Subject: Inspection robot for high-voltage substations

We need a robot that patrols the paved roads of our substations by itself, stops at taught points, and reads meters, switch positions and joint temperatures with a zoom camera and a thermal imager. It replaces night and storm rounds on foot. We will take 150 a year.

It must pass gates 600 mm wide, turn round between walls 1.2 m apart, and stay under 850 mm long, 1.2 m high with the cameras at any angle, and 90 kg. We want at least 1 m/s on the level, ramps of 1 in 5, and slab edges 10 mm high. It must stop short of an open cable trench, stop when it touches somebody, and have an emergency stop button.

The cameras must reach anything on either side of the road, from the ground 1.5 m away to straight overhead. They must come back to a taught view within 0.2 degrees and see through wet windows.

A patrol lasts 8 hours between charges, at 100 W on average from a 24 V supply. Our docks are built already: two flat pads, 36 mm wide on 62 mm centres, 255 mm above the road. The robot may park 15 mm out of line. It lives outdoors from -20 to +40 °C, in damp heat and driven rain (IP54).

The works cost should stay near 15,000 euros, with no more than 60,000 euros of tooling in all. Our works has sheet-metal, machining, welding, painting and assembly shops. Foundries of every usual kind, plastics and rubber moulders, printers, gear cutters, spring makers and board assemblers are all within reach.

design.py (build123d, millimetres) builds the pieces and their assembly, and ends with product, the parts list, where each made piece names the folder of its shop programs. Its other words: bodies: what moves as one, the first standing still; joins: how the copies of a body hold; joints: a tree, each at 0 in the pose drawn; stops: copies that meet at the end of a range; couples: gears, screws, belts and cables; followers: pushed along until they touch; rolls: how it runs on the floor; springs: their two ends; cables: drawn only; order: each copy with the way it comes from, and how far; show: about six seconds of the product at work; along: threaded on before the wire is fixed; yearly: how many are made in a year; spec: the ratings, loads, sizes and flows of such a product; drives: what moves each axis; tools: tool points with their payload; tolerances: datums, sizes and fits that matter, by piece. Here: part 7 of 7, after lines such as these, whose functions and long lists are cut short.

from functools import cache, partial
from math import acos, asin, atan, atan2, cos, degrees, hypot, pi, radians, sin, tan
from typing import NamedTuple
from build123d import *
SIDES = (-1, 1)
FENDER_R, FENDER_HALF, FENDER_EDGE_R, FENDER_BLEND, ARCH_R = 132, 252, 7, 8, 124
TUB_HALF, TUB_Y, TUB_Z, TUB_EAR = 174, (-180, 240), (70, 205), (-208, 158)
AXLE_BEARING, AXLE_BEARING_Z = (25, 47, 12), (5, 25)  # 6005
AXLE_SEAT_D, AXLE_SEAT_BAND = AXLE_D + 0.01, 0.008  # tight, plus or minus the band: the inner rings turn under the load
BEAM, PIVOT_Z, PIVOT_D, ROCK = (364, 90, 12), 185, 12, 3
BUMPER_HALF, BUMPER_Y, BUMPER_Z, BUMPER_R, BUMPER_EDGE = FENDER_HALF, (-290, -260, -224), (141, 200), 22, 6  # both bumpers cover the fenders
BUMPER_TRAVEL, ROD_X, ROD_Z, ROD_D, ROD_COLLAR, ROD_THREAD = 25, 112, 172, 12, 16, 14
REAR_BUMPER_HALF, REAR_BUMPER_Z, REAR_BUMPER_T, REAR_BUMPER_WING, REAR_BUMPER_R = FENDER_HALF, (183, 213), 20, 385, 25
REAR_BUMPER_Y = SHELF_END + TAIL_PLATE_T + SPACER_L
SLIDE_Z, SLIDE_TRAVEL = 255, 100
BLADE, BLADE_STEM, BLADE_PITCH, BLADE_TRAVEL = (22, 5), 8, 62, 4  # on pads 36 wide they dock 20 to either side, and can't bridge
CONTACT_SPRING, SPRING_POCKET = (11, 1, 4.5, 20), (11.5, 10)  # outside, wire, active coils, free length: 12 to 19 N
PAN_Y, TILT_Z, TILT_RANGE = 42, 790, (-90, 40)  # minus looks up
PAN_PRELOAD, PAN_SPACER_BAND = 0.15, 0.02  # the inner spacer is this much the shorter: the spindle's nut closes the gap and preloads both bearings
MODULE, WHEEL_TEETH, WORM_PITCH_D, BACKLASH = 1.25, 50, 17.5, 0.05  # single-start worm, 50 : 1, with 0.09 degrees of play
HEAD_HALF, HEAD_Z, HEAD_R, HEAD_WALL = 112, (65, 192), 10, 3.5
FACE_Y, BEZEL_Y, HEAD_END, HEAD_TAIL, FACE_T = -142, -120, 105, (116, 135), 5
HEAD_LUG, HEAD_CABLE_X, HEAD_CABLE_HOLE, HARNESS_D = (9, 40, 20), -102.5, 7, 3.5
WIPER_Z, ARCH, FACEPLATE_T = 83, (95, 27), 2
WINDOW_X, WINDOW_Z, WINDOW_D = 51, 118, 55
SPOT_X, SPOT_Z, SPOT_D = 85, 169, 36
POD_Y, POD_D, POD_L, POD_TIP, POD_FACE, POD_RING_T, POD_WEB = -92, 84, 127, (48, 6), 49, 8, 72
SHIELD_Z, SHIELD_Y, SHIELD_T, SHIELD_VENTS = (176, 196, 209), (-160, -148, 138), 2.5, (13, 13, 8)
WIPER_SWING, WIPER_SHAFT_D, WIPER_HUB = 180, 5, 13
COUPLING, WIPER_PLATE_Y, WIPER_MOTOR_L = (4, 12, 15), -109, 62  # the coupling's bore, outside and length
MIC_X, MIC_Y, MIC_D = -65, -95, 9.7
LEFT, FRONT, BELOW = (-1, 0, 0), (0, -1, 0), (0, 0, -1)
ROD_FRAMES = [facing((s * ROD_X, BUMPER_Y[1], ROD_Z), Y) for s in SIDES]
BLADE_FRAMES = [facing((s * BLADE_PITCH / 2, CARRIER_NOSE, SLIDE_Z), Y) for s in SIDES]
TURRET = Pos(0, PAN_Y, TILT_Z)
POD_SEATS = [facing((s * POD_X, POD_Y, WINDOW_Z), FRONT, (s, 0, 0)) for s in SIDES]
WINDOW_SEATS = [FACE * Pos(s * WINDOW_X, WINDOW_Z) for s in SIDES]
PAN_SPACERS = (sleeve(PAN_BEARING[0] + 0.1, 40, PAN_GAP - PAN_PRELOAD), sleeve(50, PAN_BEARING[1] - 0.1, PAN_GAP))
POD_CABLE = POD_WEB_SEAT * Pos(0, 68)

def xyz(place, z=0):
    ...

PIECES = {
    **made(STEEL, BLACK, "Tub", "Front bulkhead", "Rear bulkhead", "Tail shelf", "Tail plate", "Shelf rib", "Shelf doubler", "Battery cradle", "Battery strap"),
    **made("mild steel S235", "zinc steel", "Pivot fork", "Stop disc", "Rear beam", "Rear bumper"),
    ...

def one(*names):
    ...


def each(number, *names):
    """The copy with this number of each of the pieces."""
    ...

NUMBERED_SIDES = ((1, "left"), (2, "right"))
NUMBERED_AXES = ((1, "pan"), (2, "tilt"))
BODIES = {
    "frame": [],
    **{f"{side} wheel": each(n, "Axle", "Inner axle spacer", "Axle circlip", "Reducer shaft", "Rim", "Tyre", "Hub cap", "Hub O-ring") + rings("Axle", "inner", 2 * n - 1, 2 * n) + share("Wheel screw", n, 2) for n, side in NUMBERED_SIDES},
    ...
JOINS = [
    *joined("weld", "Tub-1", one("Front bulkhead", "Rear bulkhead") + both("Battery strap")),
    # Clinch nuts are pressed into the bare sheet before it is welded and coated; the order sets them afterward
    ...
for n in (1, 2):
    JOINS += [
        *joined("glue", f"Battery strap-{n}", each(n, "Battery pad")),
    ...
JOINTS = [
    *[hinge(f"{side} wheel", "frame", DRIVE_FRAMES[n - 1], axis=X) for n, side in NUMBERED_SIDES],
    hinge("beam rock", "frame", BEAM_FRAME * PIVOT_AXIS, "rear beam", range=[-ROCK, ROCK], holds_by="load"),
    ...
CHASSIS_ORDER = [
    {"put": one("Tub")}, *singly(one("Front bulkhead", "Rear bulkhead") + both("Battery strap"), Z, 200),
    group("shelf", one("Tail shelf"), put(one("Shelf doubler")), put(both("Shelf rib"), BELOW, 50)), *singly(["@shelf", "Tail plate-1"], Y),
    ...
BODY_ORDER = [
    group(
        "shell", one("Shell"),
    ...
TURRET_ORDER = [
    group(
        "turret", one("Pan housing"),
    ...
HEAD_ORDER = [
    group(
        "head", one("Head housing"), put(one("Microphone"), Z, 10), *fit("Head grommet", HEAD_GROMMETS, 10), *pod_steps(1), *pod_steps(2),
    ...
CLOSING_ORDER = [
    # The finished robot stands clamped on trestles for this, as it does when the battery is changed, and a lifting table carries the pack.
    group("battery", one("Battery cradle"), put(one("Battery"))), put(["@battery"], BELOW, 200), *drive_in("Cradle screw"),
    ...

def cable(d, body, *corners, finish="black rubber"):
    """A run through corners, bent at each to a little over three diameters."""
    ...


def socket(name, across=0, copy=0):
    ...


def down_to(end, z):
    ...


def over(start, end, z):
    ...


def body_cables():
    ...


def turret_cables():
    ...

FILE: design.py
def head_cables():
    encoder, front, motor, under = partial(socket, "Video encoder"), WIPER_PLATE_Y + 4, WIPER_PLATE_Y + WIPER_MOTOR_L, HEAD_Z[0] + 8
    runs = [
        (3, (-WINDOW_X, front + 105, 130), (-WINDOW_X, front + 122, 130), *down_to(encoder(-16), 130)),
        (3, (WINDOW_X, front + 70, 130), *down_to(encoder(0), 130)),
        (2.5, (0, motor, WIPER_Z), (0, motor + 10, WIPER_Z), (0, motor + 10, 145), *down_to(encoder(-11), 145)),
        (2.5, *over(socket("Head heater"), encoder(-6), 140)),
        (1.5, (MIC_X, MIC_Y + MIC_D / 2, HEAD_Z[0] + 4.5), (MIC_X, -30, under), (0, 30, under), (0, 30, 120), *down_to(encoder(5), 120)),
    ]
    for s, seat in zip(SIDES, POD_SEATS):
        lamp, hole = xyz(seat, -POD_RING_T - 43), xyz(seat * POD_CABLE)
        runs += [
            (2, (s * SPOT_X, FACE_Y + 22, SPOT_Z), (s * SPOT_X, -40, SPOT_Z), *down_to(encoder(12 + 2 * s), SPOT_Z)),
            (HARNESS_D, lamp, (lamp[0], hole[1], WINDOW_Z), (s * 92, hole[1], WINDOW_Z), (s * 92, hole[1], 154), *down_to(encoder(20 + 2 * s), 154)),
        ]
    return [cable(d, "head", *corners) for d, *corners in runs]


# Rails. Battery: 25.6 V, 40 Ah, fused at 40 A, on 6 mm2 to the power board; the charging blades (6 A) reach it through a fuse of 10 A and a diode.
#     Below 5 degrees C the pack's board keeps that current from the cells and feeds the pack's heater film of 80 W with it.
#     In frost the film goes on holding the pack above that while it charges, and takes half of the 6 A.
#   Drives, 24 V, 19 A (42 A peak): fuse of 30 A and contactor. Behind the contactor lie all six drives: the two wheel drivers (each one's cable
#     carries motor, brake and encoder) and, back on the board through a fuse of 3 A, the motor supply (1.8 A) of pan, tilt, wiper and push rod.
#   Switched 24 V, 4.2 A, behind a fuse of 7.5 A and the key switch: the converters, the fan, the safety relay and, through a fuse of 3 A
#     and the slip ring, the pan-tilt board's logic and the head (1.5 A).
#   12 V, two converters of 3 A: computer (with the loudspeaker), bridge (antennas), network switch, scanner, front camera and motion controller,
#     which drives the status lamp and reads the ultrasonic, pit, ground and proximity sensors. 5 V, 0.2 A: inertial unit.
#   Data. Ethernet, six of eight ports: bridge, computer, motion controller, head, scanner, front camera. CAN: controller to wheel drivers
#     and to the battery's management board, whose charge, current and temperature send the robot to its dock.
#     RS-485: controller, neck plug, slip ring, pan-tilt board.
#   Stop button: two channels to the safety relay. The wheel drivers ramp down at once and the controller halts the other axes; 1 s later the
#     contactor (watched by its mirror contact) and safe torque off cut every drive, and the brakes close. It stays so until the key is turned to reset.
#   Bumper: its switches make the relay latch the drivers' forward inhibit and tell the controller. The robot can only back off, until the station
#     acknowledges. The ultrasonic sensors hold it to a creep speed of 0.2 m/s within 1 m of anything. From that it stops in 18 mm of the 25:
#     0.5 until the switch trips, 4 in the 20 ms of relay and driver, and 13.3 on the ramp. The bumper leads the nose by no more than its stroke.
#     Beyond 5 degrees of slope the creep speed is 0.1 m/s. Backing, and the corners' swing in a turn on the spot, keep to the same limits.
#   Pits: an echo that comes late, or not at all, starts the ramp within 50 ms. From 1.2 m/s that takes 60 + 480 mm of the beams' lead of 685.
#   Slopes: by the inertial unit the controller allows 1.2 m/s down to 5 degrees, 0.8 to 10 and 0.3 to 15, so that every stop ends within
#     0.9 s, before the brakes close.
#   Turret feed: each 3 A fuse has its own pair of ways in the neck's plug (16 A) and slip ring (5 A); the board's inlet bears 10 A. Fuses of 2 A and
#     0.75 A on that board keep the head's harness, its return and its plugs under their 3 A.
#   Air: the fan draws some 25 m3/h in through the mats under the shelf, at 0.9 m/s, too slow to carry drops, and blows it out through the louvre.
#   Pan-tilt board: two stepper drivers of 3 A peak, set to 1.5 A rms, and both encoder readers; it passes both supplies and Ethernet up the tilt
#     shaft to the video encoder, which feeds both cameras, the microphone, the four lamps, the heater and the wiper motor.
CABLES = body_cables() + turret_cables() + head_cables()

product = {
    "name": "Substation inspection robot",
    "yearly": 150,
    "pieces": PIECES,
    "bodies": BODIES,
    "joins": JOINS,
    "joints": JOINTS,
    "couples": [
        *[{"follows": f"{axis} worm", "drive": axis, "ratio": sign * WHEEL_TEETH, "between": each(n, "Worm", "Worm wheel")} for (n, axis), sign in zip(NUMBERED_AXES, (1, -1))],
        *[{"follows": f"{axis} rotor", "drive": f"{axis} worm", "between": each(n, "Motor pulley", "Worm pulley"), "belt": f"Timing belt-{n}"} for n, axis in NUMBERED_AXES],
    ],
    "stops": [
        *[{"joint": "beam rock", "at": s * ROCK, "between": one("Rear beam", "Tail shelf")} for s in SIDES],
        {"joint": "bumper", "at": 0, "between": one("Stop disc", "Bumper guide")},
        {"joint": "bumper", "at": BUMPER_TRAVEL, "between": one("Bumper rod", "Front bulkhead")},
        *[{"joint": "tilt", "at": end, "between": one("Left arm", "Stop pin")} for end in TILT_RANGE],
        *[{"joint": f"{side} contact", "at": at, "between": [f"{piece}-{n}", "Contact carrier-1"]} for n, side in NUMBERED_SIDES for at, piece in ((0, "Contact washer"), (BLADE_TRAVEL, "Contact blade"))],
    ],
    "followers": [{"joint": f"{side} bumper switch", "between": each(n, "Switch lever", "Stop disc"), "toward": 1} for n, side in NUMBERED_SIDES],
    "springs": [
        *[{"copy": f"Bumper spring-{n}", "from": ["bumper", xyz(frame)], "to": ["frame", xyz(frame, TUB_Y[0] - BUMPER_Y[1])]} for n, frame in zip((1, 2), ROD_FRAMES)],
        *[{"copy": f"Contact spring-{n}", "from": ["charging slide", xyz(BLADE_FRAMES[n - 1], -SPRING_POCKET[1])], "to": [f"{side} contact", xyz(BLADE_FRAMES[n - 1], BLADE_TRAVEL)]} for n, side in NUMBERED_SIDES],
    ],
    "rolls": {"along": FRONT, "wheels": [[f"{side} {wheel}", f"{piece}-{n}"] for wheel, piece in (("wheel", "Tyre"), ("castor wheel", "Castor wheel")) for n, side in NUMBERED_SIDES]},
    "drives": [
        # 0.64 N m x 30 x 0.8; 2875 rpm at the motor give 1.2 m/s
        # The centre of mass lies 109 behind the axle and 328 high, so the castors lift at 15.7 N m a wheel on the level, and at 15.1 down 15 degrees.
        # The drivers brake on a ramp of 1.5 m/s2 (7 N m on the level) and never with more than 14 N m. Driven back through the reducer,
        # the spring brakes give 0.38 x 30 / 0.8 = 14.3; it takes 12.2 to stand on 15 degrees.
        *[{"joint": f"{side} wheel", "by": each(n, "Wheel reducer", "Reducer shaft"), "rated": 15, "peak": 30, "speed": 575, "brake": True} for n, side in NUMBERED_SIDES],
        # belt 2.5 : 1 and worm 50 : 1 at 40 %; the stepper gives 0.15 of its 0.55 N m at 940 rpm, and 0.25 at 460 rpm
        {"joint": "pan", "by": each(1, "Stepper motor", "Stepper shaft"), "rated": 7, "peak": 13, "speed": 45},
        {"joint": "tilt", "by": each(2, "Stepper motor", "Stepper shaft"), "rated": 12, "peak": 20, "speed": 22},
        {"joint": "wiper", "by": one("Wiper motor", "Wiper motor shaft"), "rated": 0.4, "peak": 0.8, "speed": 180},
        {"joint": "charging slide", "by": one("Push rod case", "Push rod"), "rated": 100, "peak": 150, "speed": 15},
    ],
    "tools": [{"on": "Glass window-1", "at": xyz(TURRET * WINDOW_SEATS[0]), "payload_kg": 0}],  # the cameras are the payload, and are drawn
    "tolerances": {
        "Axle": {"features": [{"at": [AXLE_SEAT_D / 2, 0, AXLE_BEARING_Z[1]], "size": [-AXLE_SEAT_BAND, AXLE_SEAT_BAND], "ra": 0.8}]},
        **{name: {"datums": [[d / 2 - 1, 0, 0]], "features": [{"at": [d / 2 - 1, 0, length], "place": PAN_SPACER_BAND}]} for name, (_, _, (d, length, _), _) in zip(("Inner pan spacer", "Outer pan spacer"), PAN_SPACERS)},
    },
    "cables": CABLES,
    "order": CHASSIS_ORDER + BODY_ORDER + TURRET_ORDER + HEAD_ORDER + CLOSING_ORDER,
    "show": [
        {"move": {"roll": 400}, "seconds": 1.4},
        {"move": {"pan": 70, "tilt": -50}, "seconds": 1.4},
        {"light": True, "move": {"wiper": WIPER_SWING}, "seconds": 1},
        {"move": {"wiper": 0}, "seconds": 1},
        {"move": {"pan": -50, "tilt": 25}, "seconds": 1.4},
        {"move": {"pan": 0, "tilt": 0, "roll": 0}, "seconds": 1.2},
        {"move": {"charging slide": SLIDE_TRAVEL}, "seconds": 0.8},
    ],
    "spec": {
        "grams": 70000,
        "size": [2 * FENDER_HALF, REAR_BUMPER_Y + REAR_BUMPER_T - BUMPER_Y[0], TILT_Z + SHIELD_Z[2]],
        "volts": 24,
        "watts": 100,
        "run_hours": 8,
        "hot": {"Head heater-1": 35},  # the air that its thermostat holds; the element inside is hotter
    },
}
